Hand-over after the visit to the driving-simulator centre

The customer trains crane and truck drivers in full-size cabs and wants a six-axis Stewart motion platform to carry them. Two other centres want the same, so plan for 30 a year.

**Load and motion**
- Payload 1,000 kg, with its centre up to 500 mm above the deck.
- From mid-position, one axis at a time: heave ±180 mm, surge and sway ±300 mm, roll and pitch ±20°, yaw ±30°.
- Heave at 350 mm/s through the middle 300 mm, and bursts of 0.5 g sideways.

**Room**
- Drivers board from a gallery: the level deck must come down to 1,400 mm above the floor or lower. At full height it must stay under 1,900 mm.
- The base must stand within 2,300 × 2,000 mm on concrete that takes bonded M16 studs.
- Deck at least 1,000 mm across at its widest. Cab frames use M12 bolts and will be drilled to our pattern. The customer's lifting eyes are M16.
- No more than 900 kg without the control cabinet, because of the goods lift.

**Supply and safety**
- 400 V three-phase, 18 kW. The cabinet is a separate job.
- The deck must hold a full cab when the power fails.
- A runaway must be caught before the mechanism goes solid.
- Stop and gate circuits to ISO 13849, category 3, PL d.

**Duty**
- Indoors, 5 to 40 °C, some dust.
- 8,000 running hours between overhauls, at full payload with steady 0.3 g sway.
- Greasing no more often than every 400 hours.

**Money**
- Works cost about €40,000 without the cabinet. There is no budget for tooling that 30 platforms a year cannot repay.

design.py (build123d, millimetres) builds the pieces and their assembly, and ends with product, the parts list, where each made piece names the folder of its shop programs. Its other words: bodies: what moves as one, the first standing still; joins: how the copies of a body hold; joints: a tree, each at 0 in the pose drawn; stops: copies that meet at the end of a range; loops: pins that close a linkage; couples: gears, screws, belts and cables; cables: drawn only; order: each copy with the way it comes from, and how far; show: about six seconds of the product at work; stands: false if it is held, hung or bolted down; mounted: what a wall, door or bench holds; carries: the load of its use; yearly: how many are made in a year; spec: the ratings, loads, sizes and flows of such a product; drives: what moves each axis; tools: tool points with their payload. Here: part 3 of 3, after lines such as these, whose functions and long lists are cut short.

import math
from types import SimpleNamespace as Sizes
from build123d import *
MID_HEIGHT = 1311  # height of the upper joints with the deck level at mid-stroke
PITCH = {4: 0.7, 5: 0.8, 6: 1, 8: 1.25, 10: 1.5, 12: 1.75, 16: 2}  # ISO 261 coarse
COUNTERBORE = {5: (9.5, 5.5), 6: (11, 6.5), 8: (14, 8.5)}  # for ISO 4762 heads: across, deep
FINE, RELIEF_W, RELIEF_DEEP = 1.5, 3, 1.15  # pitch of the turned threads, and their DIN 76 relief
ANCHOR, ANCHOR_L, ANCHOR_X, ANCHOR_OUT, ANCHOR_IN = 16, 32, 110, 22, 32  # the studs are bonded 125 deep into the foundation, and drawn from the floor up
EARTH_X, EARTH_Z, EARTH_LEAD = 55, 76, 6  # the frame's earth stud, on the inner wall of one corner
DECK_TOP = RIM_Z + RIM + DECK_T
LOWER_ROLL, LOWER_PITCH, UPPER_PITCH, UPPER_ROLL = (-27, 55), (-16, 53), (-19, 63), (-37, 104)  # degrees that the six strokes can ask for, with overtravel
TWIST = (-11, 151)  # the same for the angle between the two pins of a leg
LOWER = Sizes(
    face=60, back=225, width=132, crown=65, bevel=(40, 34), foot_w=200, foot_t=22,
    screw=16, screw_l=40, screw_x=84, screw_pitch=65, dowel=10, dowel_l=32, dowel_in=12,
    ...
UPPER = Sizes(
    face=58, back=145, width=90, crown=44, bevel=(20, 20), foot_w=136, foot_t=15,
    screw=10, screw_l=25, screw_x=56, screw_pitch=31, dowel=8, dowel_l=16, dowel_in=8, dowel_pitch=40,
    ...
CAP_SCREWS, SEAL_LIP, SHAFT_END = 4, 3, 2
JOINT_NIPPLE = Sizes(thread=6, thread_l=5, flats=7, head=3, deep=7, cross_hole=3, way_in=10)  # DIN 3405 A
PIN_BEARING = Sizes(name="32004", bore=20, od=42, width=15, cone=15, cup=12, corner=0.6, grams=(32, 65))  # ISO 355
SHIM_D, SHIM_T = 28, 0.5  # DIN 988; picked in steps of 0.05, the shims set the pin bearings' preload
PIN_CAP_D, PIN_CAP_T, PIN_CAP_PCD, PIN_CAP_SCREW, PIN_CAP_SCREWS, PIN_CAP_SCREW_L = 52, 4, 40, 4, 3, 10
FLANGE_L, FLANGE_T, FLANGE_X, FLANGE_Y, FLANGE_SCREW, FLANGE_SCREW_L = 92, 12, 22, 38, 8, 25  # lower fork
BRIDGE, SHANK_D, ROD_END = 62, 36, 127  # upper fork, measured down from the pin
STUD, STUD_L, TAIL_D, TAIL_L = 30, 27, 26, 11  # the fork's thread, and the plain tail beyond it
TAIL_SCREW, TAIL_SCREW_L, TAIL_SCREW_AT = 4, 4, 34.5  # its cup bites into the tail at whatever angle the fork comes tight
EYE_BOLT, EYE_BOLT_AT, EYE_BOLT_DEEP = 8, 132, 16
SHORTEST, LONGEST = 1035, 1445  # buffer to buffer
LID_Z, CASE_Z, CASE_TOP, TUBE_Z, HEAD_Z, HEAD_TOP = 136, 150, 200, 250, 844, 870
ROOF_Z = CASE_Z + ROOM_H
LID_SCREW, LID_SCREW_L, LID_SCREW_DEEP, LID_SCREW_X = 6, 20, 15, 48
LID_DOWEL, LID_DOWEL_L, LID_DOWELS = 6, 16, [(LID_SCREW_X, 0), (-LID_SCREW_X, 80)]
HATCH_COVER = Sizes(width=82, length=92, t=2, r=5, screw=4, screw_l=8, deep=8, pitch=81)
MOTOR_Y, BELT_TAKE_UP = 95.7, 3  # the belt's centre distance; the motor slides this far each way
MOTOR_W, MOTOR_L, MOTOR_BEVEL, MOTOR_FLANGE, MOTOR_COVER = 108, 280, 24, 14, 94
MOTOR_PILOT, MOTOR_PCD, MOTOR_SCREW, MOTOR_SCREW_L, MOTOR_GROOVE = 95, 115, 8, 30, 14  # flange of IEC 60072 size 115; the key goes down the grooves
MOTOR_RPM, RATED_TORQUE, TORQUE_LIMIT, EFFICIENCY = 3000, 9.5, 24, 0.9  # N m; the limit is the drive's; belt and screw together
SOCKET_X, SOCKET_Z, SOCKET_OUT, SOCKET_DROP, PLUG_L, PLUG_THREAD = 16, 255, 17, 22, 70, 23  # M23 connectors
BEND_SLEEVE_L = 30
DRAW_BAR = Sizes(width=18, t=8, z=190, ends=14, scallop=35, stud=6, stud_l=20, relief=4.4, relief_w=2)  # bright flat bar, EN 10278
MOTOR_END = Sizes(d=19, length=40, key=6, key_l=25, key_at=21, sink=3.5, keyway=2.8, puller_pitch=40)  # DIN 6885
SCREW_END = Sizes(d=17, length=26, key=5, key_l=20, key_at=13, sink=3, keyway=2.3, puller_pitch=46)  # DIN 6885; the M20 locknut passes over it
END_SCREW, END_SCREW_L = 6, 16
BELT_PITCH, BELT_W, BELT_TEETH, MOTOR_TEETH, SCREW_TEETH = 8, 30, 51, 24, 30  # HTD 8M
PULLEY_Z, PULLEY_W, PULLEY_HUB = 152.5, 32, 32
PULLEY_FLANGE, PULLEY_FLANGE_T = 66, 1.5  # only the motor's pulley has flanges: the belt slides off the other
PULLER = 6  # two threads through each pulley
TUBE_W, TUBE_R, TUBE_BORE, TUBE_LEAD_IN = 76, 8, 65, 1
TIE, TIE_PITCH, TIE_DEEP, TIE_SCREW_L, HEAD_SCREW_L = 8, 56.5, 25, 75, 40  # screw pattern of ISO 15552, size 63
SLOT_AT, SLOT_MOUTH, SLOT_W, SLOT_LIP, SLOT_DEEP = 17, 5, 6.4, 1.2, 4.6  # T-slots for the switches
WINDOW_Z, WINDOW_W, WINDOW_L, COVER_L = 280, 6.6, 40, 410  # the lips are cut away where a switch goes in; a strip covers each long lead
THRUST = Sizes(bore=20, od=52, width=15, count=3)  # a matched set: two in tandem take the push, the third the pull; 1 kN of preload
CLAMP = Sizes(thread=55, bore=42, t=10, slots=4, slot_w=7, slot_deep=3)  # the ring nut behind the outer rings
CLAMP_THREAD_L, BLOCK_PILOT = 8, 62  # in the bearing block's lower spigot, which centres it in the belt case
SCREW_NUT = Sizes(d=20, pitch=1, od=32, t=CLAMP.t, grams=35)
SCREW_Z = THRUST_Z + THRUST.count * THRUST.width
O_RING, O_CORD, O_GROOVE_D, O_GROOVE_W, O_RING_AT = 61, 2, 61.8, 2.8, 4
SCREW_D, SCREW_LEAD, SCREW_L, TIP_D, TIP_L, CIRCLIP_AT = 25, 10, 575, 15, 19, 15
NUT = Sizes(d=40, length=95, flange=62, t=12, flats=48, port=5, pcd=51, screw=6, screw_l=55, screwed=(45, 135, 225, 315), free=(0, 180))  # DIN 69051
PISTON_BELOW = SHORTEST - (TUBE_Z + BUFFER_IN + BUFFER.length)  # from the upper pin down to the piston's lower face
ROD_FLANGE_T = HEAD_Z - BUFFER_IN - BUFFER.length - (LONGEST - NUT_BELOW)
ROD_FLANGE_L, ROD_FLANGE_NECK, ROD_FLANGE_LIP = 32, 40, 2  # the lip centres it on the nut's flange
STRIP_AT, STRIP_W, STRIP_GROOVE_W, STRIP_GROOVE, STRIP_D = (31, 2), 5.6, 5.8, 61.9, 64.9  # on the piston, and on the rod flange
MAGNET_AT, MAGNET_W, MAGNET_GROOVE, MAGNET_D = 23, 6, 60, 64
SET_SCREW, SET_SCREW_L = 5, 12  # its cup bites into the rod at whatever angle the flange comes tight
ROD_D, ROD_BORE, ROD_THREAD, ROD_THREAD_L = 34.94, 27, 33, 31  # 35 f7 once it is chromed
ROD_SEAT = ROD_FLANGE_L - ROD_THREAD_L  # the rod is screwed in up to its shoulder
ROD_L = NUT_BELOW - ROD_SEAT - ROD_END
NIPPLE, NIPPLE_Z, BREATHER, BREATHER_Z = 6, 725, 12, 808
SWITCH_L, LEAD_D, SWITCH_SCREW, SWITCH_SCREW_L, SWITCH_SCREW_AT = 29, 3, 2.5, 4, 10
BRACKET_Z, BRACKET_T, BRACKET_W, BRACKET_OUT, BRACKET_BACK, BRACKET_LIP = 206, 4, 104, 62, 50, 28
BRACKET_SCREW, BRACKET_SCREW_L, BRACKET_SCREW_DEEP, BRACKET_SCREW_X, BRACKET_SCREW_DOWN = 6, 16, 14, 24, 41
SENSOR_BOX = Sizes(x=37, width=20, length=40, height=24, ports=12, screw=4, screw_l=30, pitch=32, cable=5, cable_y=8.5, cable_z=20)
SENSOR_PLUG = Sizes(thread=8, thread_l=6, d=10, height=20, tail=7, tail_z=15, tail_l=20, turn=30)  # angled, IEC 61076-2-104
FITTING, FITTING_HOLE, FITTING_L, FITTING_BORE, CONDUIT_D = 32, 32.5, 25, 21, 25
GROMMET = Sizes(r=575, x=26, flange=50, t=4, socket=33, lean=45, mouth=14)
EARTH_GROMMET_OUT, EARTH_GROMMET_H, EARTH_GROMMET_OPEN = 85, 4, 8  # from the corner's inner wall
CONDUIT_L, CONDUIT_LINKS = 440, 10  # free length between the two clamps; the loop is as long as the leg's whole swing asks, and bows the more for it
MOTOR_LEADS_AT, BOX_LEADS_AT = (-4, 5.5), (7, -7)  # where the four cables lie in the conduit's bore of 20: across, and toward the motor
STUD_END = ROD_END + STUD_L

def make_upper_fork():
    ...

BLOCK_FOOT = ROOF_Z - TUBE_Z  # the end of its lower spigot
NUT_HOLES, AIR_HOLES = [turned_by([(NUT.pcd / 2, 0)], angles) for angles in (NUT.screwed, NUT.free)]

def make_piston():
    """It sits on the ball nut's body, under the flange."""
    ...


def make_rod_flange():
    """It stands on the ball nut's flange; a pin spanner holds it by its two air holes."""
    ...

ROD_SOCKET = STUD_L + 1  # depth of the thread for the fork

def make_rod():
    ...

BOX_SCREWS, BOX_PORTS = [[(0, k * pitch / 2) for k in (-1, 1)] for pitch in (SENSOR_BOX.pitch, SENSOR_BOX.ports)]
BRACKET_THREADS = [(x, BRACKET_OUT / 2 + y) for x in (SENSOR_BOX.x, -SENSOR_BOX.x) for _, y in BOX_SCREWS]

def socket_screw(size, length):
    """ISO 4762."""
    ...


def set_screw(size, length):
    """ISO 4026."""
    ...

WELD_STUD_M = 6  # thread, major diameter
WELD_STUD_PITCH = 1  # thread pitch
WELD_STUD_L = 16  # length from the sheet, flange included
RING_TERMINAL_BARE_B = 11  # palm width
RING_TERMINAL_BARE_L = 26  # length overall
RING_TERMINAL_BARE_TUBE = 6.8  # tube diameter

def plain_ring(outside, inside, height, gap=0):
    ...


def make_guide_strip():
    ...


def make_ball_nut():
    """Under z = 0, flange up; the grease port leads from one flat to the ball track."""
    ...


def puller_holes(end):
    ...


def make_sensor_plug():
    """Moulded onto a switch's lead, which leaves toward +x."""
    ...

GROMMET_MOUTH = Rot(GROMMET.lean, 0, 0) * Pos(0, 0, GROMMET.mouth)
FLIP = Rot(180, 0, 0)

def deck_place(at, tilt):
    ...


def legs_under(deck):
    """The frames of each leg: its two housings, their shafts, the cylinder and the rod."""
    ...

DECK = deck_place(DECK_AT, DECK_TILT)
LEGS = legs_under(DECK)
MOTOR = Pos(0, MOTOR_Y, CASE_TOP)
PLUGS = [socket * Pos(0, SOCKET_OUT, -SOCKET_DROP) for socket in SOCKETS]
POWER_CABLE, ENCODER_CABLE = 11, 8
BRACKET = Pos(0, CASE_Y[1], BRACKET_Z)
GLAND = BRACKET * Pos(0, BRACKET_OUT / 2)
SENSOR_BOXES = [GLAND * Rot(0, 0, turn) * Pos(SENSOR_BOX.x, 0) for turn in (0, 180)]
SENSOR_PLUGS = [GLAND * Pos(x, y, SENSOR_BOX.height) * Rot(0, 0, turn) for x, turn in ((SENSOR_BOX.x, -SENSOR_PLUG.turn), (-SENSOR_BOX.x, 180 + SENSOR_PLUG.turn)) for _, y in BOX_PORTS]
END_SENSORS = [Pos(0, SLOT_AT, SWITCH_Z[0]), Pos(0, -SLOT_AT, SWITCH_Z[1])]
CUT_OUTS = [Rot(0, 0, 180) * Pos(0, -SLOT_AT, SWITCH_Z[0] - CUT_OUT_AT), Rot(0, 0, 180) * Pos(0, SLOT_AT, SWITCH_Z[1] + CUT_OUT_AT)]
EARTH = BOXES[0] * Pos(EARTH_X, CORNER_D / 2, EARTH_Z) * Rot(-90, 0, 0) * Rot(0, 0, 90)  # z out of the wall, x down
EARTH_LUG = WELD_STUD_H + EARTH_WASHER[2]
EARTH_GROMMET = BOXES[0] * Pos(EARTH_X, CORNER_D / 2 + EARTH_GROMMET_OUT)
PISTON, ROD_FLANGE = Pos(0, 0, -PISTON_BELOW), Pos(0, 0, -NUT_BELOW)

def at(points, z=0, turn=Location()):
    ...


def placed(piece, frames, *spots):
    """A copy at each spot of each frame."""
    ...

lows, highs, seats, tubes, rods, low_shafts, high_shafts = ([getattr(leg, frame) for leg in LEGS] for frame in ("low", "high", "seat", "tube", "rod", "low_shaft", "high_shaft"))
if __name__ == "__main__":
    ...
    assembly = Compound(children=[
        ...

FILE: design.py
        *placed(socket_screw(SENSOR_BOX.screw, SENSOR_BOX.screw_l), tubes, *[BRACKET * spot for spot in at(BRACKET_THREADS, SENSOR_BOX.height)]),  # Box screw
        *placed(make_sensor_plug(), tubes, *SENSOR_PLUGS),  # Sensor plug
        *placed(make_ball_nut(), rods, ROD_FLANGE),  # Ball nut
        *placed(socket_screw(NUT.screw, NUT.screw_l), rods, *at(NUT_HOLES, COUNTERBORE[NUT.screw][1] - PISTON_BELOW, FLIP)),  # Nut screw
        *placed(make_piston(), rods, PISTON),  # Piston
        *placed(make_guide_strip(), rods, PISTON * Pos(0, 0, STRIP_AT[0]), ROD_FLANGE * Pos(0, 0, STRIP_AT[1])),  # Guide strip
        *placed(plain_ring(MAGNET_D, MAGNET_GROOVE, MAGNET_W, gap=1), rods, PISTON * Pos(0, 0, MAGNET_AT)),  # Magnet ring
        *placed(make_rod_flange(), rods, ROD_FLANGE),  # Rod flange
        *placed(set_screw(SET_SCREW, SET_SCREW_L), rods, ROD_FLANGE * Pos(0, ROD_THREAD / 2 + SET_SCREW_L, ROD_FLANGE_T / 2) * Rot(-90, 0, 0)),  # Set screw
        *placed(make_rod(), rods, ROD_FLANGE * Pos(0, 0, ROD_SEAT)),  # Rod
        *placed(make_upper_fork(), rods, FLIP),  # Upper fork
        *placed(set_screw(TAIL_SCREW, TAIL_SCREW_L), rods, Pos(TAIL_D / 2 + TAIL_SCREW_L, 0, -ROD_END - TAIL_SCREW_AT) * Rot(0, 90, 0)),  # Fork set screw
    ])


# ================================================================ the product
YELLOW, BLACK, SILVER = "#f5c60c paint", "blackened steel", "aluminium"
STEEL, ALLOY, C45, ALUMINIUM, SHEET = "mild steel S235", "alloy steel 42CrMo4", "steel C45", "aluminium 6061-T6", "aluminium 5052-H32"
MADE = {
    **{name: (STEEL, YELLOW) for name in ("Foot plate", "Corner wall", "Corner end", "Outer gusset", "Inner gusset", "Corner pad", "Base beam", "Deck plate", "Long rim",
                                          "Short rim", "Long rib", "Short rib", "Deck pad", "Deck boss", "Lower housing", "Upper housing")},
    **{name: (C45, BLACK) for name in ("Lower front cap", "Lower rear cap", "Upper front cap", "Upper rear cap", "Pin cap", "Lower fork", "Upper fork", "Clamp ring", "Pulley washer",
                                       "Rod flange", "Draw bar", "Shaft collar")},
    **{name: (ALUMINIUM, SILVER) for name in ("Case lid", "Belt case", "Head", "Piston")},
    "Lower shaft": (ALLOY, BLACK), "Upper shaft": (ALLOY, BLACK), "Cross pin": (ALLOY, "ground steel"), "Lower spacer": (STEEL, BLACK), "Upper spacer": (STEEL, BLACK),
    "Bearing block": (C45, "zinc steel"), "Tube": ("aluminium 6063-T6", SILVER), "Rod": (C45, "chrome"), "Tip sleeve": ("acetal (POM)", "white plastic"),
    "Lower buffer": ("TPU", "#d9a441 plastic"), "Cable bracket": (STEEL, "black paint"), "Hatch cover": (SHEET, SILVER), "Cup ring": (C45, BLACK)}

# The payload is 1000 kg, with its centre up to 500 above the deck. A leg then carries 2.1 kN at mid-stroke and 6.7 kN in the worst pose, which is
# the motor's rated torque, and 7.7 N m on the brake; 0.5 g of sway in that pose asks 12.8 of the drive's 16.9 kN.
# The belt may pull 1200 N. It pulls 310 at the rated torque, 590 in that sway, 650 at the brake's torque and 785 at the drive's limit.
# L10 of the most loaded leg under that payload, with a load factor of 1.3 and a mean speed of 200 mm/s, for the ball screw and for its preloaded bearings:
# 30,000 and 28,000 hours with a level deck, 10,000 and 13,000 in a steady sway of 0.3 g, and 4,400 and 6,000 at 0.5 g.
MOTOR_NAME = "AC servo motor 400 V 3 kW 3000 rpm, 9.5 N m rated, 28 N m peak, with PTC thermal protector, 24 V power-off brake 20 N m and multi-turn absolute encoder"
SCREW_NAME = f"ball screw and nut {SCREW_D} x {SCREW_LEAD}, ground C5, thread {SCREW_L} long, 5 circuits, 35 kN, 2800 rpm, ends machined"
THRUST_NAME = "angular contact ball screw support bearing 760304, 20 x 52 x 15, sealed, universally matched, 24.5 kN"


def thread(male, d, pitch, start, end):
    start, end = [p if isinstance(p, tuple) else (0, 0, p) for p in (start, end)]
    return {"male": male, "d": d, "pitch": pitch, "from": start, "to": end}


def unit(name, material, finish, grams, *threads, **more):
    return {"bought": name, "material": material, "finish": finish, "grams": grams, **({"threads": list(threads)} if threads else {}), **more}


def cap_screw(size, length, **more):
    return {"bought": f"ISO4762 M{size}x{length}", "finish": BLACK, **more}


def taper_bearing(prefix, b):
    name = f"taper roller bearing {b.name}, {b.bore} x {b.od} x {b.width}"
    return {f"{prefix} bearing {ring}": unit(name, "bearing steel 100Cr6", "ground steel", grams) for ring, grams in zip(("cup", "cone"), b.grams)}


def shaft_nut(nut):
    return unit(f"self-locking slotted shaft nut M{nut.d}x{nut.pitch}, {nut.od} x {nut.t}", C45, BLACK, nut.grams, thread(False, nut.d, nut.pitch, 0, nut.t))


def joint_parts(prefix, joint):
    return {f"{prefix} housing screw": cap_screw(joint.screw, joint.screw_l), f"{prefix} cap screw": cap_screw(joint.cap_screw, joint.cap_screw_l),
            f"{prefix} dowel": {"bought": f"ISO2338 {joint.dowel}x{joint.dowel_l}"}, f"{prefix} locknut": shaft_nut(joint.nut), **taper_bearing(prefix, joint.bearing),
            f"{prefix} seal": unit(f"rotary shaft seal {joint.neck} x {joint.seal.od} x {joint.seal.t}, type A, nbr", "rubber", "black rubber", 16)}


def centre_thread(end):
    return thread(False, END_SCREW, PITCH[END_SCREW], -end.length, END_SCREW_L - end.length)


def bought_pulley(teeth, kind, end, seat, grams, flange=0):
    return unit(f"timing pulley HTD 8M, {teeth} teeth, {BELT_W} mm belt, {kind}, bored {end.d}, keyed, tapped and recessed to order", C45, "grey steel", grams,
                *[thread(False, PULLER, PITCH[PULLER], (x, y, PULLEY_Z - flange - seat), (x, y, PULLEY_Z + PULLEY_W + flange - seat)) for x, y in puller_holes(end)])


def bought_key(end, grams):
    return unit(f"parallel key DIN6885 A {end.key} x {end.key} x {end.key_l}, steel C45", C45, "bright steel", grams)


SWITCH_THREAD = thread(False, SWITCH_SCREW, 0.45, (TUBE_W / 2 - SLOT_DEEP, 0, SWITCH_SCREW_AT), (TUBE_W / 2, 0, SWITCH_SCREW_AT))
PIECES = {
    **{name: {"folder": name.lower().replace(" ", "_"), "material": material, "finish": finish} for name, (material, finish) in MADE.items()},
    **joint_parts("Lower", LOWER), **joint_parts("Upper", UPPER), **taper_bearing("Pin", PIN_BEARING),
    **{f"Anchor {name}": {"bought": code, "finish": BLACK} for name, code in (("stud", f"ROD M{ANCHOR}x{ANCHOR_L}"), ("washer", f"ISO7089 M{ANCHOR}"), ("nut", f"ISO4032 M{ANCHOR}"))},
    "Floor grommet": unit(f"flanged bulkhead fitting, {GROMMET.lean} degrees, that clamps PUR conduit {CONDUIT_D}, with strain relief", "PA6", "light grey plastic", 12),
    "Earth grommet": unit(f"bell-mouthed floor grommet, opening {EARTH_GROMMET_OPEN}", "PA6", "light grey plastic", 1),
    "Earth stud": unit("weld stud M6 x 16, ISO 13918 PT, steel 4.8, copper plated", STEEL, "copper", 3, thread(True, WELD_STUD_M, WELD_STUD_PITCH, 2, WELD_STUD_L)),
    "Earth lug": unit("bare ring terminal 10 mm2, M6", "copper, tinned", "tin", 3.6),
    "Earth lock washer": unit("toothed lock washer DIN 6798 A, for M6", "spring steel", "zinc steel", 0.3),
    "Earth washer": {"bought": f"ISO7089 M{WELD_STUD_M}"}, "Earth nut": {"bought": f"ISO4032 M{WELD_STUD_M}"}, "Tension nut": {"bought": f"ISO7040 M{DRAW_BAR.stud}"},
    "Eye bolt": unit("eye bolt DIN580 M8, 140 kg, steel C15E, zinc-plated", "forged steel C15E", "zinc steel", 47, thread(True, EYE_BOLT, PITCH[EYE_BOLT], -13, 0)),
    "Snap ring": unit("snap ring for bores SB 42, groove 43.2 x 1.6", "spring steel", BLACK, 3, flexible=True),
    "Pin shield": unit(f"sheet steel grease shield for taper roller bearing {PIN_BEARING.name}", "zinc steel", "zinc steel", 3),
    "Pin shim": unit(f"shim ring {PIN_BEARING.bore} x {SHIM_D} x {SHIM_T}, steel, DIN 988", "steel strip, cold rolled", "bright steel", 1.2),
    "Pin cap screw": {"bought": f"ISO10642 M{PIN_CAP_SCREW}x{PIN_CAP_SCREW_L}", "finish": BLACK},
    "Pulley screw": {"bought": f"ISO10642 M{END_SCREW}x{END_SCREW_L}", "finish": BLACK},
    "Fork screw": cap_screw(FLANGE_SCREW, FLANGE_SCREW_L), "Lid screw": cap_screw(LID_SCREW, LID_SCREW_L), "Tie screw": cap_screw(TIE, TIE_SCREW_L),
    "Head screw": cap_screw(TIE, HEAD_SCREW_L), "Motor screw": cap_screw(MOTOR_SCREW, MOTOR_SCREW_L), "Nut screw": cap_screw(NUT.screw, NUT.screw_l),
    "Bracket screw": cap_screw(BRACKET_SCREW, BRACKET_SCREW_L), "Lid dowel": {"bought": f"ISO2338 {LID_DOWEL}x{LID_DOWEL_L}"},
    "Hatch screw": cap_screw(HATCH_COVER.screw, HATCH_COVER.screw_l), "Box screw": cap_screw(SENSOR_BOX.screw, SENSOR_BOX.screw_l),
    **{name: unit(f"cup point set screw ISO 4029 M{size} x {length}, 45H", ALLOY, BLACK, grams, thread(True, size, PITCH[size], -length, 0))
       for name, size, length, grams in (("Set screw", SET_SCREW, SET_SCREW_L, 1.3), ("Fork set screw", TAIL_SCREW, TAIL_SCREW_L, 0.3))},
    "Thrust bearing outer ring": unit(THRUST_NAME, "bearing steel 100Cr6", "ground steel", 85),
    "Thrust bearing inner ring": unit(THRUST_NAME, "bearing steel 100Cr6", "ground steel", 85),
    "O-ring": unit(f"O-ring {O_RING} x {O_CORD}, nbr", "rubber NBR", "black rubber", 1),
    "Rod bush": unit("wrapped composite bush 35 x 39 x 20", "mild steel strip with sintered bronze and PTFE lining", "bronze", 35),
    "Wiper": unit("metal-cased rod wiper 35 x 45 x 7, polyurethane", "rubber", "black rubber", 10),
    "Grease nipple": unit("cone grease nipple M6 with a short thread of 5, DIN 71412 A", "zinc steel", "zinc steel", 3, thread(True, NIPPLE, 1, -5, 0)),
    "Joint nipple": unit(f"flush grease nipple M{JOINT_NIPPLE.thread}, DIN 3405 A, blackened", "steel", BLACK, 1.7,
                         thread(True, JOINT_NIPPLE.thread, PITCH[JOINT_NIPPLE.thread], -JOINT_NIPPLE.thread_l, 0)),
    "Breather": unit("breather filter M12x1.5, sintered, nickel-plated brass", "brass", "nickel", 35, thread(True, BREATHER, FINE, -5, 0)),
    "End sensor": unit("bistable magnetic cylinder sensor for T-slot, latching reed contact, 3 wires, 24 V 0.1 A", "PA6", "black plastic", 4, SWITCH_THREAD),
    "Cut-out switch": unit("bistable reed switch for T-slot, latching, 24 V 0.5 A", "PA6", "black plastic", 4, SWITCH_THREAD),
    "Sensor plug": unit("angled plug M8, 3 poles, keyed, 60 V 3 A, moulded onto its lead", "PA6", "black plastic", 5, thread(True, SENSOR_PLUG.thread, 1, -SENSOR_PLUG.thread_l, 0)),
    "Sensor box": unit("passive junction box, 2 sockets M8, keyed, 30 V 2 A, with moulded drag-chain cable", "PA6", "black plastic", 25,
                       *[thread(False, SENSOR_PLUG.thread, 1, (x, y, SENSOR_BOX.height - SENSOR_PLUG.thread_l - 2), (x, y, SENSOR_BOX.height)) for x, y in BOX_PORTS]),
    "Switch screw": {"bought": f"ISO4026 M{SWITCH_SCREW}x{SWITCH_SCREW_L}"},
    "Slot cover": unit("cover strip for 5 mm sensor slots, cut to length", "PVC", "light grey plastic", 3, flexible=True),
    "Ball screw": unit(SCREW_NAME, "bearing steel", "bright steel", 2240, thread(True, SCREW_D, SCREW_LEAD, SCREW_Z - ROOF_Z, SCREW_Z - ROOF_Z + SCREW_L),
                       thread(True, SCREW_NUT.d, SCREW_NUT.pitch, 0, SCREW_NUT.t + 2), centre_thread(SCREW_END)),
    "Ball nut": unit(SCREW_NAME, "bearing steel", "grey steel", 630, thread(False, SCREW_D, SCREW_LEAD, 2 - NUT.length, -2)),
    "Screw locknut": shaft_nut(SCREW_NUT),
    "Circlip": unit("shaft circlip DIN 471 15 x 1, groove 14.3 x 1.1", "spring steel", BLACK, 0.7, flexible=True),
    "Key": bought_key(MOTOR_END, 7), "Screw key": bought_key(SCREW_END, 4),
    "Pulley": bought_pulley(MOTOR_TEETH, "two flanges", MOTOR_END, CASE_TOP, 610, PULLEY_FLANGE_T), "Screw pulley": bought_pulley(SCREW_TEETH, "no flanges", SCREW_END, ROOF_Z, 900),
    "Belt": unit(f"timing belt HTD 8M, {BELT_W} wide, high-torque grade, endless, {BELT_TEETH * BELT_PITCH} long, {BELT_TEETH} teeth", "rubber", "black rubber", 70, flexible=True),
    "Motor case": unit(MOTOR_NAME, "aluminium", "black paint", 2700),
    "Motor stator": unit(MOTOR_NAME, "electrical steel and copper", "copper", 4000),
    "Motor rotor": unit(MOTOR_NAME, "steel and magnets", "bright steel", 3000, centre_thread(MOTOR_END)),
    "Motor brake": unit(MOTOR_NAME, "steel", "grey steel", 1100),
    "Motor encoder": unit(MOTOR_NAME, "aluminium", "green plastic", 150),
    **{name: unit(MOTOR_NAME, "zinc", "nickel", 70, thread(True, PLUG_THREAD, 1, (0, SOCKET_OUT, -SOCKET_DROP - 10), (0, SOCKET_OUT, -SOCKET_DROP))) for name in ("Power socket", "Encoder socket")},
    "Power plug": unit("circular power plug M23, 8 poles, keyed, 630 V 30 A", "zinc", "nickel", 120, thread(False, PLUG_THREAD, 1, -10, 0)),
    "Encoder plug": unit("circular signal plug M23, 12 poles, keyed, 160 V 7 A", "zinc", "nickel", 110, thread(False, PLUG_THREAD, 1, -10, 0)),
    "Conduit fitting": unit(f"conduit fitting M32x1.5 for PUR conduit {CONDUIT_D}, with strain relief", "PA6", "black plastic", 20, thread(True, FITTING, FINE, 0, 11)),
    "Fitting nut": unit("hex lock nut M32x1.5, 36 across flats, 4 high", "PA6", "black plastic", 3, thread(False, FITTING, FINE, 0, 4)),
    "Guide strip": unit("piston guide strip 5.6 x 1.5, PTFE with bronze, step-cut to length", "PTFE", "#6b4a2b plastic", 5, flexible=True),
    "Magnet ring": unit("split piston magnet ring 64 x 60 x 6, rubber-bonded NdFeB, radially magnetised", "rubber", "dark grey plastic", 11)}
PIECES["Upper buffer"] = dict(PIECES["Lower buffer"])
PIECES.update({f"{name} sleeve": unit(PIECES[f"{name} plug"]["bought"], "TPE", "#d8c22a plastic", 2) for name in ("Power", "Encoder")})
PIECES["Rod flange"]["threads"] = [thread(False, ROD_THREAD, FINE, 0, ROD_FLANGE_L)]
PIECES["Clamp ring"]["threads"] = [thread(True, CLAMP.thread, FINE, 0, CLAMP.t)]
PIECES["Bearing block"]["threads"] = [thread(False, CLAMP.thread, FINE, BLOCK_FOOT, BLOCK_FOOT + CLAMP_THREAD_L)]
PIECES["Rod"]["threads"] = [thread(True, ROD_THREAD, FINE, 0, ROD_THREAD_L - RELIEF_W), thread(False, STUD, FINE, ROD_L - ROD_SOCKET, ROD_L)]
PIECES["Upper fork"]["threads"] = [thread(True, STUD, FINE, ROD_END + RELIEF_W, STUD_END)]


def some(name, k, each=1):
    """The k-th set of a piece's copies, counted from 1, where a set has each of them."""
    return [f"{name}-{each * (k - 1) + i + 1}" for i in range(each)]


def one(k, *names):
    return [f"{name}-{k}" for name in names]


def put(copies, way, travel):
    return {"put": [copies] if isinstance(copies, str) else copies, "from": way, "travel": travel}


def laid_on(copy):
    return {"put": [copy], "in_place": "opened"}  # split rings are opened; O-rings and belts stay endless, and are stretched or laid over their seats


FEED = SCREW_LEAD * MOTOR_TEETH / SCREW_TEETH  # of the rod, for one turn of the motor


def thrust(torque):
    """Newtons on the rod from N m at the motor."""
    return 2 * math.pi * 1000 * torque * EFFICIENCY / FEED // 100 * 100


def swing(limits, now, sense=-1):
    """A Hooke joint's working range, counted from the angle at which it stands."""
    return sorted(round(sense * (limit - now), 1) for limit in limits)


Z = Vector(0, 0, 1)
DECK_UP = Plane(DECK).z_dir
BODIES = {"base": [], "deck": ["Deck plate-1"]}
JOINS, JOINTS, LOOPS, COUPLES, STOPS, DRIVES, CABLES = [], [], [], [], [], [], []

# Both frames are MIG-welded in jigs with fillets of 4 to 6 mm, and stress-relieved at 600 C. Only then are their pads faced, flat within 0.05, tapped and reamed;
# the joint centres are measured on the finished platform and entered in the controller.
# Screws that have no lock washer, locknut or pin are fitted with medium thread locker.
base_steps, deck_steps = [], [{"put": ["Deck plate-1"]}]
for k in (1, 2, 3):
    foot, pad = one(k, "Foot plate", "Corner pad")
    walls, ends, outer, inner = some("Corner wall", k, 2), some("Corner end", k, 2), some("Outer gusset", k, 3), some("Inner gusset", k, 3)
    JOINS += [[plate, other, "weld"] for plate in walls + ends for other in (foot, pad)] + [[end, wall, "weld"] for end in ends for wall in walls]
    JOINS += [[rib, other, "weld"] for ribs, wall in zip((outer, inner), walls) for rib in ribs for other in (foot, wall)]
    JOINS += [[f"Base beam-{k}", other, "weld"] for other in (ends[1], pad, f"Corner end-{2 * (k % 3) + 1}", f"Corner pad-{k % 3 + 1}")]
    base_steps += [put(foot, Z, 20), put(walls, Z, 90), put(ends, Z, 90), put(pad, Z, 30), put(outer + inner, Z, 110)]
    sides = [f"Long rim-{k}", f"Long rim-{k % 3 + 1}"]
    JOINS += [[copy, "Deck plate-1", "weld"] for copy in one(k, "Long rim", "Short rim", "Long rib", "Short rib", "Deck boss")]
    JOINS += [[copy, side, "weld"] for copy in one(k, "Short rim", "Long rib", "Short rib") for side in sides]
    JOINS += [[f"Deck pad-{k}", copy, "weld"] for copy in one(k, "Short rim", "Short rib")]
    BODIES["deck"] += one(k, "Long rim", "Short rim", "Long rib", "Short rib", "Deck pad", "Deck boss")
JOINS += [["Earth stud-1", "Corner wall-2", "weld"]]
base_steps += [put(f"Base beam-{k}", Z, 120) for k in (1, 2, 3)]
base_steps += [put(copy, Plane(EARTH).z_dir, 20) for copy in ("Earth stud-1", "Earth washer-1", "Earth lug-1", "Earth lock washer-1", "Earth nut-1")]
base_steps += [put(some(f"Anchor {name}", 1, 12), Z, 120) for name in ("stud", "washer", "nut")]
base_steps += [put([*some("Floor grommet", 1, 6), "Earth grommet-1"], Z, 20)]
deck_steps += [put(some(name, 1, 3), -DECK_UP, 60) for name in ("Deck boss", "Long rim", "Short rim", "Long rib", "Short rib", "Deck pad")]
deck_steps += [put(some("Upper dowel", 1, 12), -DECK_UP, 30)]
ORDER, hanging_steps, footing_steps = base_steps, [], []


def hooke_joint(prefix, n, eye, axis, pin, open_side):
    """The copies of one joint that stay with its housing, its shaft and its fork, and the steps that build it and pin it to the fork."""
    housing, shaft, front, rear, seal, sleeve, nut = one(n, *[f"{prefix} {name}" for name in ("housing", "shaft", "front cap", "rear cap", "seal", "spacer", "locknut")])
    cups, cones, screws = some(f"{prefix} bearing cup", n, 2), some(f"{prefix} bearing cone", n, 2), some(f"{prefix} cap screw", n, 2 * CAP_SCREWS)
    cross, snaps, nipples = f"Cross pin-{eye}", some("Snap ring", eye, 2), some("Joint nipple", eye, 2)
    collar, cup_ring = (one(n, name) if prefix == "Upper" else [] for name in ("Shaft collar", "Cup ring"))
    pin_cups, pin_cones, shields, shims, caps = (some(f"Pin {name}", eye, 2) for name in ("bearing cup", "bearing cone", "shield", "shim", "cap"))
    cap_screws = some("Pin cap screw", eye, 2 * PIN_CAP_SCREWS)
    JOINS.extend([[seal, front, "press"], [cones[0], shaft, "press"], *[[snap, shaft, "snap"] for snap in snaps], *[[cup, shaft, "press"] for cup in pin_cups]])
    build = [
        {"group": f"{prefix} front cap {n}", "steps": [{"put": [front]}, put(seal, -axis, 12)]},
        {"group": f"{prefix} pin {n}", "steps": [{"put": [cross]}, put(nipples[1], pin * open_side, 10)]},
        {"group": f"{prefix} shaft {n}", "steps": [{"put": [shaft]}, put(snaps[0], pin, 25), put(snaps[1], -pin, 25), put([pin_cups[0], pin_cones[0]], pin, 25),
                                                    put([pin_cups[1], pin_cones[1]], -pin, 25), put(shields[0], pin, 10), put(shields[1], -pin, 10)]},
        {"group": f"{prefix} joint {n}", "steps": [{"put": [housing]}, put(f"@{prefix} front cap {n}", -axis, 30), put(screws[:CAP_SCREWS], -axis, 40),
                                                    put(f"@{prefix} shaft {n}", -axis, 190), *[put(ring, axis, 100) for ring in collar], put([cups[0], cones[0]], axis, 180), put(sleeve, axis, 160),
                                                    put([cups[1], cones[1]], axis, 40), put(nut, axis, 20), *[put(ring, axis, 25) for ring in cup_ring],
                                                    put(rear, axis, 25), put(screws[CAP_SCREWS:], axis, 30), put(nipples[0], axis, 10)]}]
    close = [put(f"@{prefix} pin {n}", pin * open_side, 70), put(shims[0], pin, 25), put(shims[1], -pin, 25), put(caps[0], pin, 25), put(caps[1], -pin, 25),
             put(cap_screws[:PIN_CAP_SCREWS], pin, 15), put(cap_screws[PIN_CAP_SCREWS:], -pin, 15)]
    return Sizes(fixed=[housing, front, rear, seal, sleeve, nipples[0], *cup_ring, *cups, *screws], shaft=[shaft, nut, *collar, *snaps, *cones, *pin_cups],
                 fork=[cross, nipples[1], *pin_cones, *shields, *shims, *caps, *cap_screws], build=build, close=close)


for leg in LEGS:
    n, u, tube = leg.n, leg.way, Plane(leg.tube)
    low = hooke_joint("Lower", n, 2 * n - 1, leg.low_axis, leg.low_pin, leg.side)
    high = hooke_joint("Upper", n, 2 * n, leg.high_axis, leg.high_pin, leg.side)
    outer, inner = (some(f"Thrust bearing {name} ring", n, THRUST.count) for name in ("outer", "inner"))
    rings, strips = some("O-ring", n, 2), some("Guide strip", n, 2)
    keys, pulleys = one(n, "Screw key", "Key"), one(n, "Screw pulley", "Pulley")
    washers, end_screws, bars, tension_nuts, hatch_screws, boxes = (some(name, n, 2) for name in ("Pulley washer", "Pulley screw", "Draw bar", "Tension nut", "Hatch screw", "Sensor box"))
    switches, dowels, bracket_screws = some("End sensor", n, 2) + some("Cut-out switch", n, 2), some("Lid dowel", n, 2), some("Bracket screw", n, 2)
    motor = one(n, "Motor case", "Motor stator", "Motor brake", "Motor encoder", "Power socket", "Encoder socket")
    fork_screws, tie_screws, head_screws, motor_screws, box_screws, plugs = (some(name, n, 4) for name in ("Fork screw", "Tie screw", "Head screw", "Motor screw", "Box screw", "Sensor plug"))
    lid_screws, nut_screws, switch_screws, covers = some("Lid screw", n, 6), some("Nut screw", n, 4), some("Switch screw", n, 4), some("Slot cover", n, 2)
    rod = one(n, "Rod", "Ball nut", "Piston", "Rod flange", "Magnet ring", "Set screw", "Upper fork", "Fork set screw") + strips + nut_screws

    BODIES["deck"] += high.fixed + some("Upper housing screw", n, 6) + some("Upper dowel", n, 2)
    BODIES[f"lower shaft {n}"], BODIES[f"upper shaft {n}"] = low.shaft, high.shaft
    BODIES[f"cylinder {n}"] = one(n, "Tube", "Lower fork", "Case lid", "Hatch cover", "Belt case", "Clamp ring", "Bearing block", "Lower buffer", "Upper buffer", "Head", "Rod bush", "Wiper",
                                  "Belt", "Grease nipple", "Breather", "Power plug", "Power sleeve", "Encoder plug", "Encoder sleeve", "Cable bracket", "Conduit fitting", "Fitting nut") \
        + low.fork + motor + outer + rings + switches + switch_screws + covers + dowels + bracket_screws + fork_screws + tie_screws + head_screws + motor_screws + lid_screws \
        + bars + tension_nuts + hatch_screws + boxes + box_screws + plugs
    BODIES[f"rod {n}"] = rod + high.fork
    BODIES[f"screw {n}"] = one(n, "Ball screw", "Screw locknut", "Tip sleeve", "Circlip") + inner + [keys[0], pulleys[0], washers[0], end_screws[0]]
    BODIES[f"rotor {n}"] = [f"Motor rotor-{n}", keys[1], pulleys[1], washers[1], end_screws[1]]

    JOINS += [[*one(n, "Rod bush", "Head"), "press"], [*one(n, "Wiper", "Head"), "press"], [*one(n, "Circlip", "Ball screw"), "snap"],
              [*one(n, "Lower buffer", "Bearing block"), "press"], [*one(n, "Upper buffer", "Head"), "press"]]
    JOINS += [[cover, f"Tube-{n}", "snap"] for cover in covers] + [[pin, f"Corner pad-{(n + 1) // 2}", "press"] for pin in some("Lower dowel", n, 2)]

    # The piston has no key: the two Hooke joints hold the rod against the screw's torque, and let it twist as the pose asks.
    # That twist turns the nut on the screw, and the controller allows for it; the screw's couple below counts the slide alone
    A, B = leg.low.position, leg.high.position
    stroke = [round(length - leg.length, 2) for length in (SHORTEST, LONGEST)]
    below, above = (Plane(frame).to_local_coords(frame.position + u) for frame in (leg.low, leg.high))
    JOINTS += [
        {"name": f"lower roll {n}", "type": "hinge", "on": "base", "moves": f"lower shaft {n}", "at": A, "axis": leg.low_axis,
         "range": swing(LOWER_ROLL, math.degrees(math.atan2(leg.side * below.X, below.Y)), -leg.side)},
        {"name": f"lower pitch {n}", "type": "hinge", "on": f"lower shaft {n}", "moves": f"cylinder {n}", "at": A, "axis": leg.low_pin,
         "range": swing(LOWER_PITCH, math.degrees(math.asin(-below.Z)))},
        {"name": f"leg {n}", "type": "turn-slide", "on": f"cylinder {n}", "moves": f"rod {n}", "at": A + u * HEAD_Z, "axis": u,
         "range": {"slide": stroke, "turn": swing(TWIST, leg.side * leg.low_pin.get_signed_angle(-leg.high_pin, u), leg.side)}},
        {"name": f"upper pitch {n}", "type": "hinge", "on": f"rod {n}", "moves": f"upper shaft {n}", "at": B, "axis": leg.high_pin,
         "range": swing(UPPER_PITCH, math.degrees(math.asin(above.Z)))},
        {"name": f"screw {n}", "type": "hinge", "on": f"cylinder {n}", "moves": f"screw {n}", "at": A + u * SCREW_Z, "axis": u},
        {"name": f"motor {n}", "type": "hinge", "on": f"cylinder {n}", "moves": f"rotor {n}", "at": (leg.tube * MOTOR).position, "axis": u}]
    if n == 1:
        JOINTS += [{"name": "upper roll 1", "type": "hinge", "on": "upper shaft 1", "moves": "deck", "at": B, "axis": leg.high_axis,
                    "range": swing(UPPER_ROLL, math.degrees(math.atan2(-leg.side * above.X, above.Y)), -leg.side)}]
    else:
        LOOPS += [{"between": [f"upper shaft {n}", "deck"], "at": B + leg.high_axis * z, "axis": leg.high_axis} for z in (UPPER.shoulder + 8, UPPER.nut_at - 8)]
    COUPLES += [{"follows": f"screw {n}", "drive": f"leg {n}.slide", "ratio": -360 / SCREW_LEAD, "between": one(n, "Ball screw", "Ball nut"), "unit": True},
                {"follows": f"motor {n}", "drive": f"screw {n}", "between": pulleys[::-1], "belt": f"Belt-{n}"}]
    STOPS += [{"joint": f"leg {n}.slide", "at": stroke[0], "between": one(n, "Piston", "Lower buffer")},
              {"joint": f"leg {n}.slide", "at": stroke[1], "between": one(n, "Rod flange", "Upper buffer")}]
    DRIVES += [{"joint": f"leg {n}.slide", "by": one(n, "Motor stator", "Motor rotor"), "rated": thrust(RATED_TORQUE), "peak": thrust(TORQUE_LIMIT), "speed": MOTOR_RPM / 60 * FEED, "brake": True}]

    # Flange and fork are tightened on the rod against each other, to 150 N m and with high-strength thread locker, before the ball screw goes in;
    # the screw asks 30 N m of them at the most. Neither needs clocking, and nothing is drilled at assembly.
    # The belt is hooked over the flange of the motor's pulley while the screw's end is bare; the screw's pulley then slides into the belt and onto its key.
    ORDER += low.build + high.build + [
        {"group": f"block {n}", "steps": [{"put": [f"Bearing block-{n}"]}, put(f"Lower buffer-{n}", u, 20), laid_on(rings[0]),
                                          *[put([outer[k], inner[k]], -u, 65) for k in reversed(range(THRUST.count))], put(f"Clamp ring-{n}", -u, 20)]},
        {"group": f"head {n}", "steps": [{"put": [f"Head-{n}"]}, put(f"Rod bush-{n}", -u, 35), put(f"Wiper-{n}", u, 12), put(f"Upper buffer-{n}", -u, 20), laid_on(rings[1])]},
        {"group": f"rod {n}", "steps": [{"put": [f"Rod-{n}"]}, put(f"Rod flange-{n}", -u, 40), put(f"@head {n}", u, 480), put(f"Upper fork-{n}", u, 45),
                                        put(f"Set screw-{n}", Plane(leg.rod).y_dir, 20), put(f"Fork set screw-{n}", leg.high_pin, 10)]},
        {"group": f"tube {n}", "steps": [{"put": [f"Tube-{n}"]}, put(f"Grease nipple-{n}", tube.x_dir, 10), put(f"Breather-{n}", tube.y_dir, 10)]},
        {"group": f"lid {n}", "steps": [{"put": [f"Case lid-{n}"]}, put(dowels, u, 20), put(f"Lower fork-{n}", -u, 10), put(fork_screws, -u, 30)]},
        {"group": f"motor {n}", "steps": [{"put": [*motor, f"Motor rotor-{n}"]}, put(keys[1], tube.x_dir, 8), put(pulleys[1], -u, 50), put(washers[1], -u, 10), put(end_screws[1], -u, 20)]},
        {"group": f"leg {n}", "steps": [
            {"put": one(n, "Ball screw", "Ball nut")}, put(f"Piston-{n}", -u, 550), put(f"Tip sleeve-{n}", u, 30), put(f"Circlip-{n}", u, 20),
            put(f"@rod {n}", u, 420), put(nut_screws, -u, 60), laid_on(strips[0]), laid_on(strips[1]), laid_on(f"Magnet ring-{n}"),
            put(f"@tube {n}", -u, 700), {"put": head_screws[:2], "path": [u * 50, tube.x_dir * -40]}, {"put": head_screws[2:], "path": [u * 50, tube.x_dir * 40]},
            put(f"@block {n}", -u, 170), put(f"Screw locknut-{n}", -u, 60), put(keys[0], tube.x_dir, 8),
            put(f"Belt case-{n}", -u, 55), put(tie_screws, -u, 130),
            put(bars, tube.y_dir, 120), put(f"Cable bracket-{n}", tube.y_dir, 20), put(bracket_screws, tube.y_dir, 15),
            put(f"@motor {n}", u, 55), laid_on(f"Belt-{n}"), put(pulleys[0], -u, 50), put(washers[0], -u, 10), put(end_screws[0], -u, 20),
            put(motor_screws, u, 300), put(tension_nuts, tube.y_dir, 20),
            put(f"@lid {n}", -u, 15), put(lid_screws, -u, 30), put(f"Hatch cover-{n}", -u, 10), put(hatch_screws, -u, 15),
            put(f"Conduit fitting-{n}", -u, 50), put(f"Fitting nut-{n}", u, 12), put(boxes, u, 10), put(box_screws, u, 35),
            *[{"put": [copy], "path": [u * (WINDOW_Z - spot.position.Z), Plane(leg.tube * spot).x_dir * 10]} for copy, spot in zip(switches, END_SENSORS + CUT_OUTS)],
            put(switch_screws[:2], tube.x_dir, 8), put(switch_screws[2:], -tube.x_dir, 8), put(covers[0], tube.x_dir, 8), put(covers[1], -tube.x_dir, 8),
            put(plugs, u, 10), put(one(n, "Power plug", "Power sleeve"), -u, 15), put(one(n, "Encoder plug", "Encoder sleeve"), -u, 15)]}]
    deck_steps += [put(f"@Upper joint {n}", -DECK_UP, 30), put(some("Upper housing screw", n, 6), -DECK_UP, 160)]
    hanging_steps += [{"put": [f"@leg {n}"], "path": [Z.cross(leg.high_pin).normalized() * 70, Plane(leg.corner * Rot(0, 0, 60 * leg.side)).y_dir * -900]}, *high.close]
    footing_steps += [put(f"@Lower joint {n}", leg.low_axis, 300), *low.close, put(some("Lower dowel", n, 2), Z, 40), put(some("Lower housing screw", n, 6), Z, 50), put(f"Eye bolt-{n}", Z, 20)]
# The upper joints are dowelled and bolted to the deck one by one, while it lies upside down on the bench. A hoist then sets the deck over the base,
# on the shop's three-post stand, by its bosses. Each leg, set to length and braked, is pinned to its upper joint and hangs from it.
# Last, each lower joint is slid along its pad into the hanging fork, pinned, dowelled and bolted, and the stand is taken away.
ORDER += [{"group": "deck", "steps": deck_steps}, put("@deck", Z, 40), *hanging_steps, *footing_steps]
# Service: every 500 hours the ball screws are greased, and the joints at their 24 nipples until fresh grease shows; the deck is then run through its whole range.
# A joint's preload is set in place, with its rear cap off; that cap takes the leg's thrust, so the deck and that leg are propped first.
# Switches are changed from outside. With the deck propped and the motor's screws eased, the two tension nuts set the belt,
# which is seen and measured through the hatch; a puller through the hatch frees the motor from its pulley, and the motor lifts off.
# For a new belt the six lid screws come out too, and the belt comes off and goes on together with the motor's pulley.
# Before the belt is slackened, an M6 x 40 is run through the screw's pulley into a slot of the
# clamp ring, which holds the leg at its length; the lid does not close over its head. The harness comes off a leg with six plugs and the bracket.


def cable_point(leg, spot, way=(0, 0, -1)):
    return [f"cylinder {leg.n}", (leg.tube * Pos(*spot)).position, (leg.tube * Pos(*way)).position - leg.tube.position]


def conduit_line(leg):
    """Points and directions of the free loop from a leg's fitting to its floor grommet: a chain of equal links that bends as little as its clamps allow."""
    mouth = Plane(leg.corner * Pos(leg.side * GROMMET.x, -GROMMET.r) * GROMMET_MOUTH)
    points, leave, enter = [(leg.tube * GLAND * Pos(0, 0, -BRACKET_T - FITTING_L)).position], -leg.way, -mouth.z_dir
    link, half = CONDUIT_L / CONDUIT_LINKS, CONDUIT_LINKS // 2
    ways = [leave * 2, *[leave] * half, *[enter] * half, enter * 2]  # a clamp holds twice as stiffly as a neighbouring link
    miss, pull = (mouth.origin - points[0]) / link - (leave + enter) * half, Vector()
    for _ in range(40):
        for k in range(1, CONDUIT_LINKS + 1):
            miss += ways[k]
            ways[k] = (ways[k - 1] + ways[k + 1] + (pull + miss) / 2).normalized()
            miss -= ways[k]
        pull += miss
    for way in ways[1:-1]:
        points.append(points[-1] + way * link)
    return list(zip(points, [leave, *[(a + b).normalized() for a, b in zip(ways[1:-2], ways[2:-1])], enter]))


def conduit_run(leg, line, x=0, y=0):
    """The way of a lead that lies x, y off the conduit's middle."""
    run, across = [], leg.low_pin
    for k, (point, way) in enumerate(line):
        across = (across - way * across.dot(way)).normalized()
        run.append([f"cylinder {leg.n}" if k < CONDUIT_LINKS / 2 else "base", point + across * x + across.cross(way) * y, way])
    return run


# Electrics. The cabinet stands apart and is left out; each leg's four drag-chain cables reach it through one highly flexible PUR conduit and the floor duct.
# The conduit is clamped at both ends and slides on nothing: its loop takes the leg's swing by bending, to a radius of about 85 at mid-stroke and 60 in the worst pose.
# Under the grommets the cables lie still and end in keyed couplings; here every lead ends at the floor
#   400 V three-phase, 7 A rated and 18 A peak a leg: servo drive n -> power cable (4 x 1.5 mm2 with earth, 2 x 0.5 mm2, 20 m at most) -> Power plug -> Motor stator.
#   The winding's PTC is read by the drive through the encoder cable; each drive has a 16 A breaker.
#   24 V DC, 1 A a leg: the drive's brake output -> the pair in the power cable -> Motor brake, which closes when the current fails.
#   5 V DC, 0.2 A a leg: the drive's feedback input <-> encoder cable (6 screened pairs) -> Encoder plug -> Motor encoder.
#   24 V DC, 0.1 A: both End sensors (3 cores each) -> Sensor plugs -> one Sensor box -> the drive's limit inputs.
#   24 V DC, 0.1 A: both Cut-out switches (2 cores each) -> Sensor plugs -> the other Sensor box -> a pulse-tested input each of the safety controller,
#   which checks them against the drive's safe position limit as a second channel. The stop button, and the gate switch of the fence that keeps people
#   from the moving legs, have two channels each (ISO 13849 category 3, PL d). Any of them takes the torque off all six drives and drops all six brakes.
#   All four switches are bistable: the magnet opens one as it passes outward, and it stays open, with or without power, until the magnet passes back.
#   Way back: with the gate shut, a key switch and a hold-to-run button mute the open cut-out and let its leg run toward mid-stroke only, at 10 mm/s.
#   Earth: each motor by its power cable; the frame by a 10 mm2 lead from the Earth stud to the cabinet's earth bar.
# Overtravel. Over the last 40 of the stroke the speed limit ramps down to 100 mm/s, so a stop at an end sensor takes 2 in the worst pose, short of the cut-out.
# The safety controller watches that ramp. If all six legs run away at 400 mm/s with the payload, and the brakes (15.7 kN a leg) close 50 ms after it trips,
# no buffer is squeezed by more than 21, in any pose; the weight's work is counted. If only the cut-outs trip, the squeeze is 17 with a level deck,
# 24 for one leg in its worst pose, and 23 below and 26.5 above, at 47 kN, for all six at full surge; all six into the steepest tilts can then still go solid.
# The joints are inspected after a stop on the buffers. These stand 5 behind the stroke's ends, and so keep the deck clear of the singular pose beyond full surge:
# a leg at rest carries 6.8 kN at the most where they touch and 12 kN with all of them solid, so the drives can always lift the deck out.
for leg in LEGS:
    gland, line = GLAND.position, conduit_line(leg)
    for plug, d, x in zip(PLUGS, (POWER_CABLE, ENCODER_CABLE), MOTOR_LEADS_AT):
        CABLES.append({"d": d, "finish": "black rubber", "through": [
            cable_point(leg, (plug * Pos(0, 0, 20 - PLUG_L)).position), cable_point(leg, (plug * Pos(0, 0, -PLUG_L - BEND_SLEEVE_L)).position),
            cable_point(leg, (x, gland.Y, BRACKET_Z + 25)), *conduit_run(leg, line, x=x)]})
    for k, (switch, plug) in enumerate(zip(END_SENSORS + CUT_OUTS, SENSOR_PLUGS)):
        tail, end = (switch * Pos(TUBE_W / 2 - SLOT_DEEP + LEAD_D / 2 + 0.2, 0, -SWITCH_L / 2)).position, (plug * Pos(SENSOR_PLUG.tail_l, 0, SENSOR_PLUG.tail_z)).position
        out, far = math.copysign(1, tail.X), k % 2
        beside = out * (MOTOR_W / 2 + 4 + 4 * far)
        CABLES.append({"d": LEAD_D, "finish": "grey rubber", "through": [
            cable_point(leg, tail), cable_point(leg, (tail.X, tail.Y, WINDOW_Z + 15)), cable_point(leg, (out * (TUBE_W / 2 + 8), tail.Y, TUBE_Z + 15)),
            cable_point(leg, (beside, MOTOR_Y - 35, end.Z), (0, 1, 0)), cable_point(leg, (beside + out * (5 + far), end.Y - 18, end.Z), (0, 1, 0)),
            cable_point(leg, end, -Plane(plug).x_dir)]})
    for sensor_box, y in zip(SENSOR_BOXES, BOX_LEADS_AT):
        start = (sensor_box * Pos(-SENSOR_BOX.width / 2, SENSOR_BOX.cable_y, SENSOR_BOX.cable_z)).position
        CABLES.append({"d": SENSOR_BOX.cable, "finish": "grey rubber", "through": [
            cable_point(leg, start, -Plane(sensor_box).x_dir), cable_point(leg, (0, gland.Y + y, BRACKET_Z - BRACKET_T)), *conduit_run(leg, line, y=y)]})
    CABLES.append({"d": CONDUIT_D, "finish": "black plastic", "through": conduit_run(leg, line)})
barrel = (EARTH * Pos(RING_TERMINAL_BARE_L - RING_TERMINAL_BARE_B / 2, 0, EARTH_LUG + RING_TERMINAL_BARE_TUBE / 2)).position
mouth = EARTH_GROMMET.position + (0, 0, EARTH_GROMMET_H / 2)
CABLES.append({"d": EARTH_LEAD, "finish": "green rubber", "through": [["base", barrel, -Z], ["base", (barrel + mouth) / 2, (0, 1, 0)], ["base", mouth, -Z]]})

def pose(shift=(0, 0, 0), tilt=(0, 0, 0), seconds=0.8):
    legs = legs_under(deck_place((shift[0], shift[1], MID_HEIGHT + shift[2]), tilt))
    return {"move": {f"leg {leg.n}.slide": round(there.length - leg.length, 1) for leg, there in zip(LEGS, legs)}, "seconds": seconds}


product = {
    "name": "Six-axis Stewart motion platform",
    "yearly": 30,
    "pieces": PIECES,
    "bodies": BODIES,
    "joins": JOINS,
    "joints": JOINTS,
    "loops": LOOPS,
    "couples": COUPLES,
    "stops": STOPS,
    "drives": DRIVES,
    "tools": [{"on": "Deck plate-1", "at": (DECK * Pos(0, 0, DECK_TOP)).position, "payload_kg": 1000}],
    "cables": CABLES,
    "order": ORDER,
    "show": [pose((0, 0, -190), seconds=1), pose((0, 0, 190), seconds=1), pose(tilt=(20, 0, 0)), pose(tilt=(0, 20, 0)), pose(tilt=(0, 0, 25)),
             pose((200, 0, 0), seconds=0.6), pose((0, 200, 0), seconds=0.5), {"move": {f"leg {leg.n}.slide": 0 for leg in LEGS}, "seconds": 0.8}],
    "carries": [{"on": ["Deck plate-1"], "newtons": 9810}],
    "stands": False,
    "mounted": some("Foot plate", 1, 3) + some("Anchor stud", 1, 12),
    "spec": {"grams": 580000, "volts": 400, "watts": 18000},
}
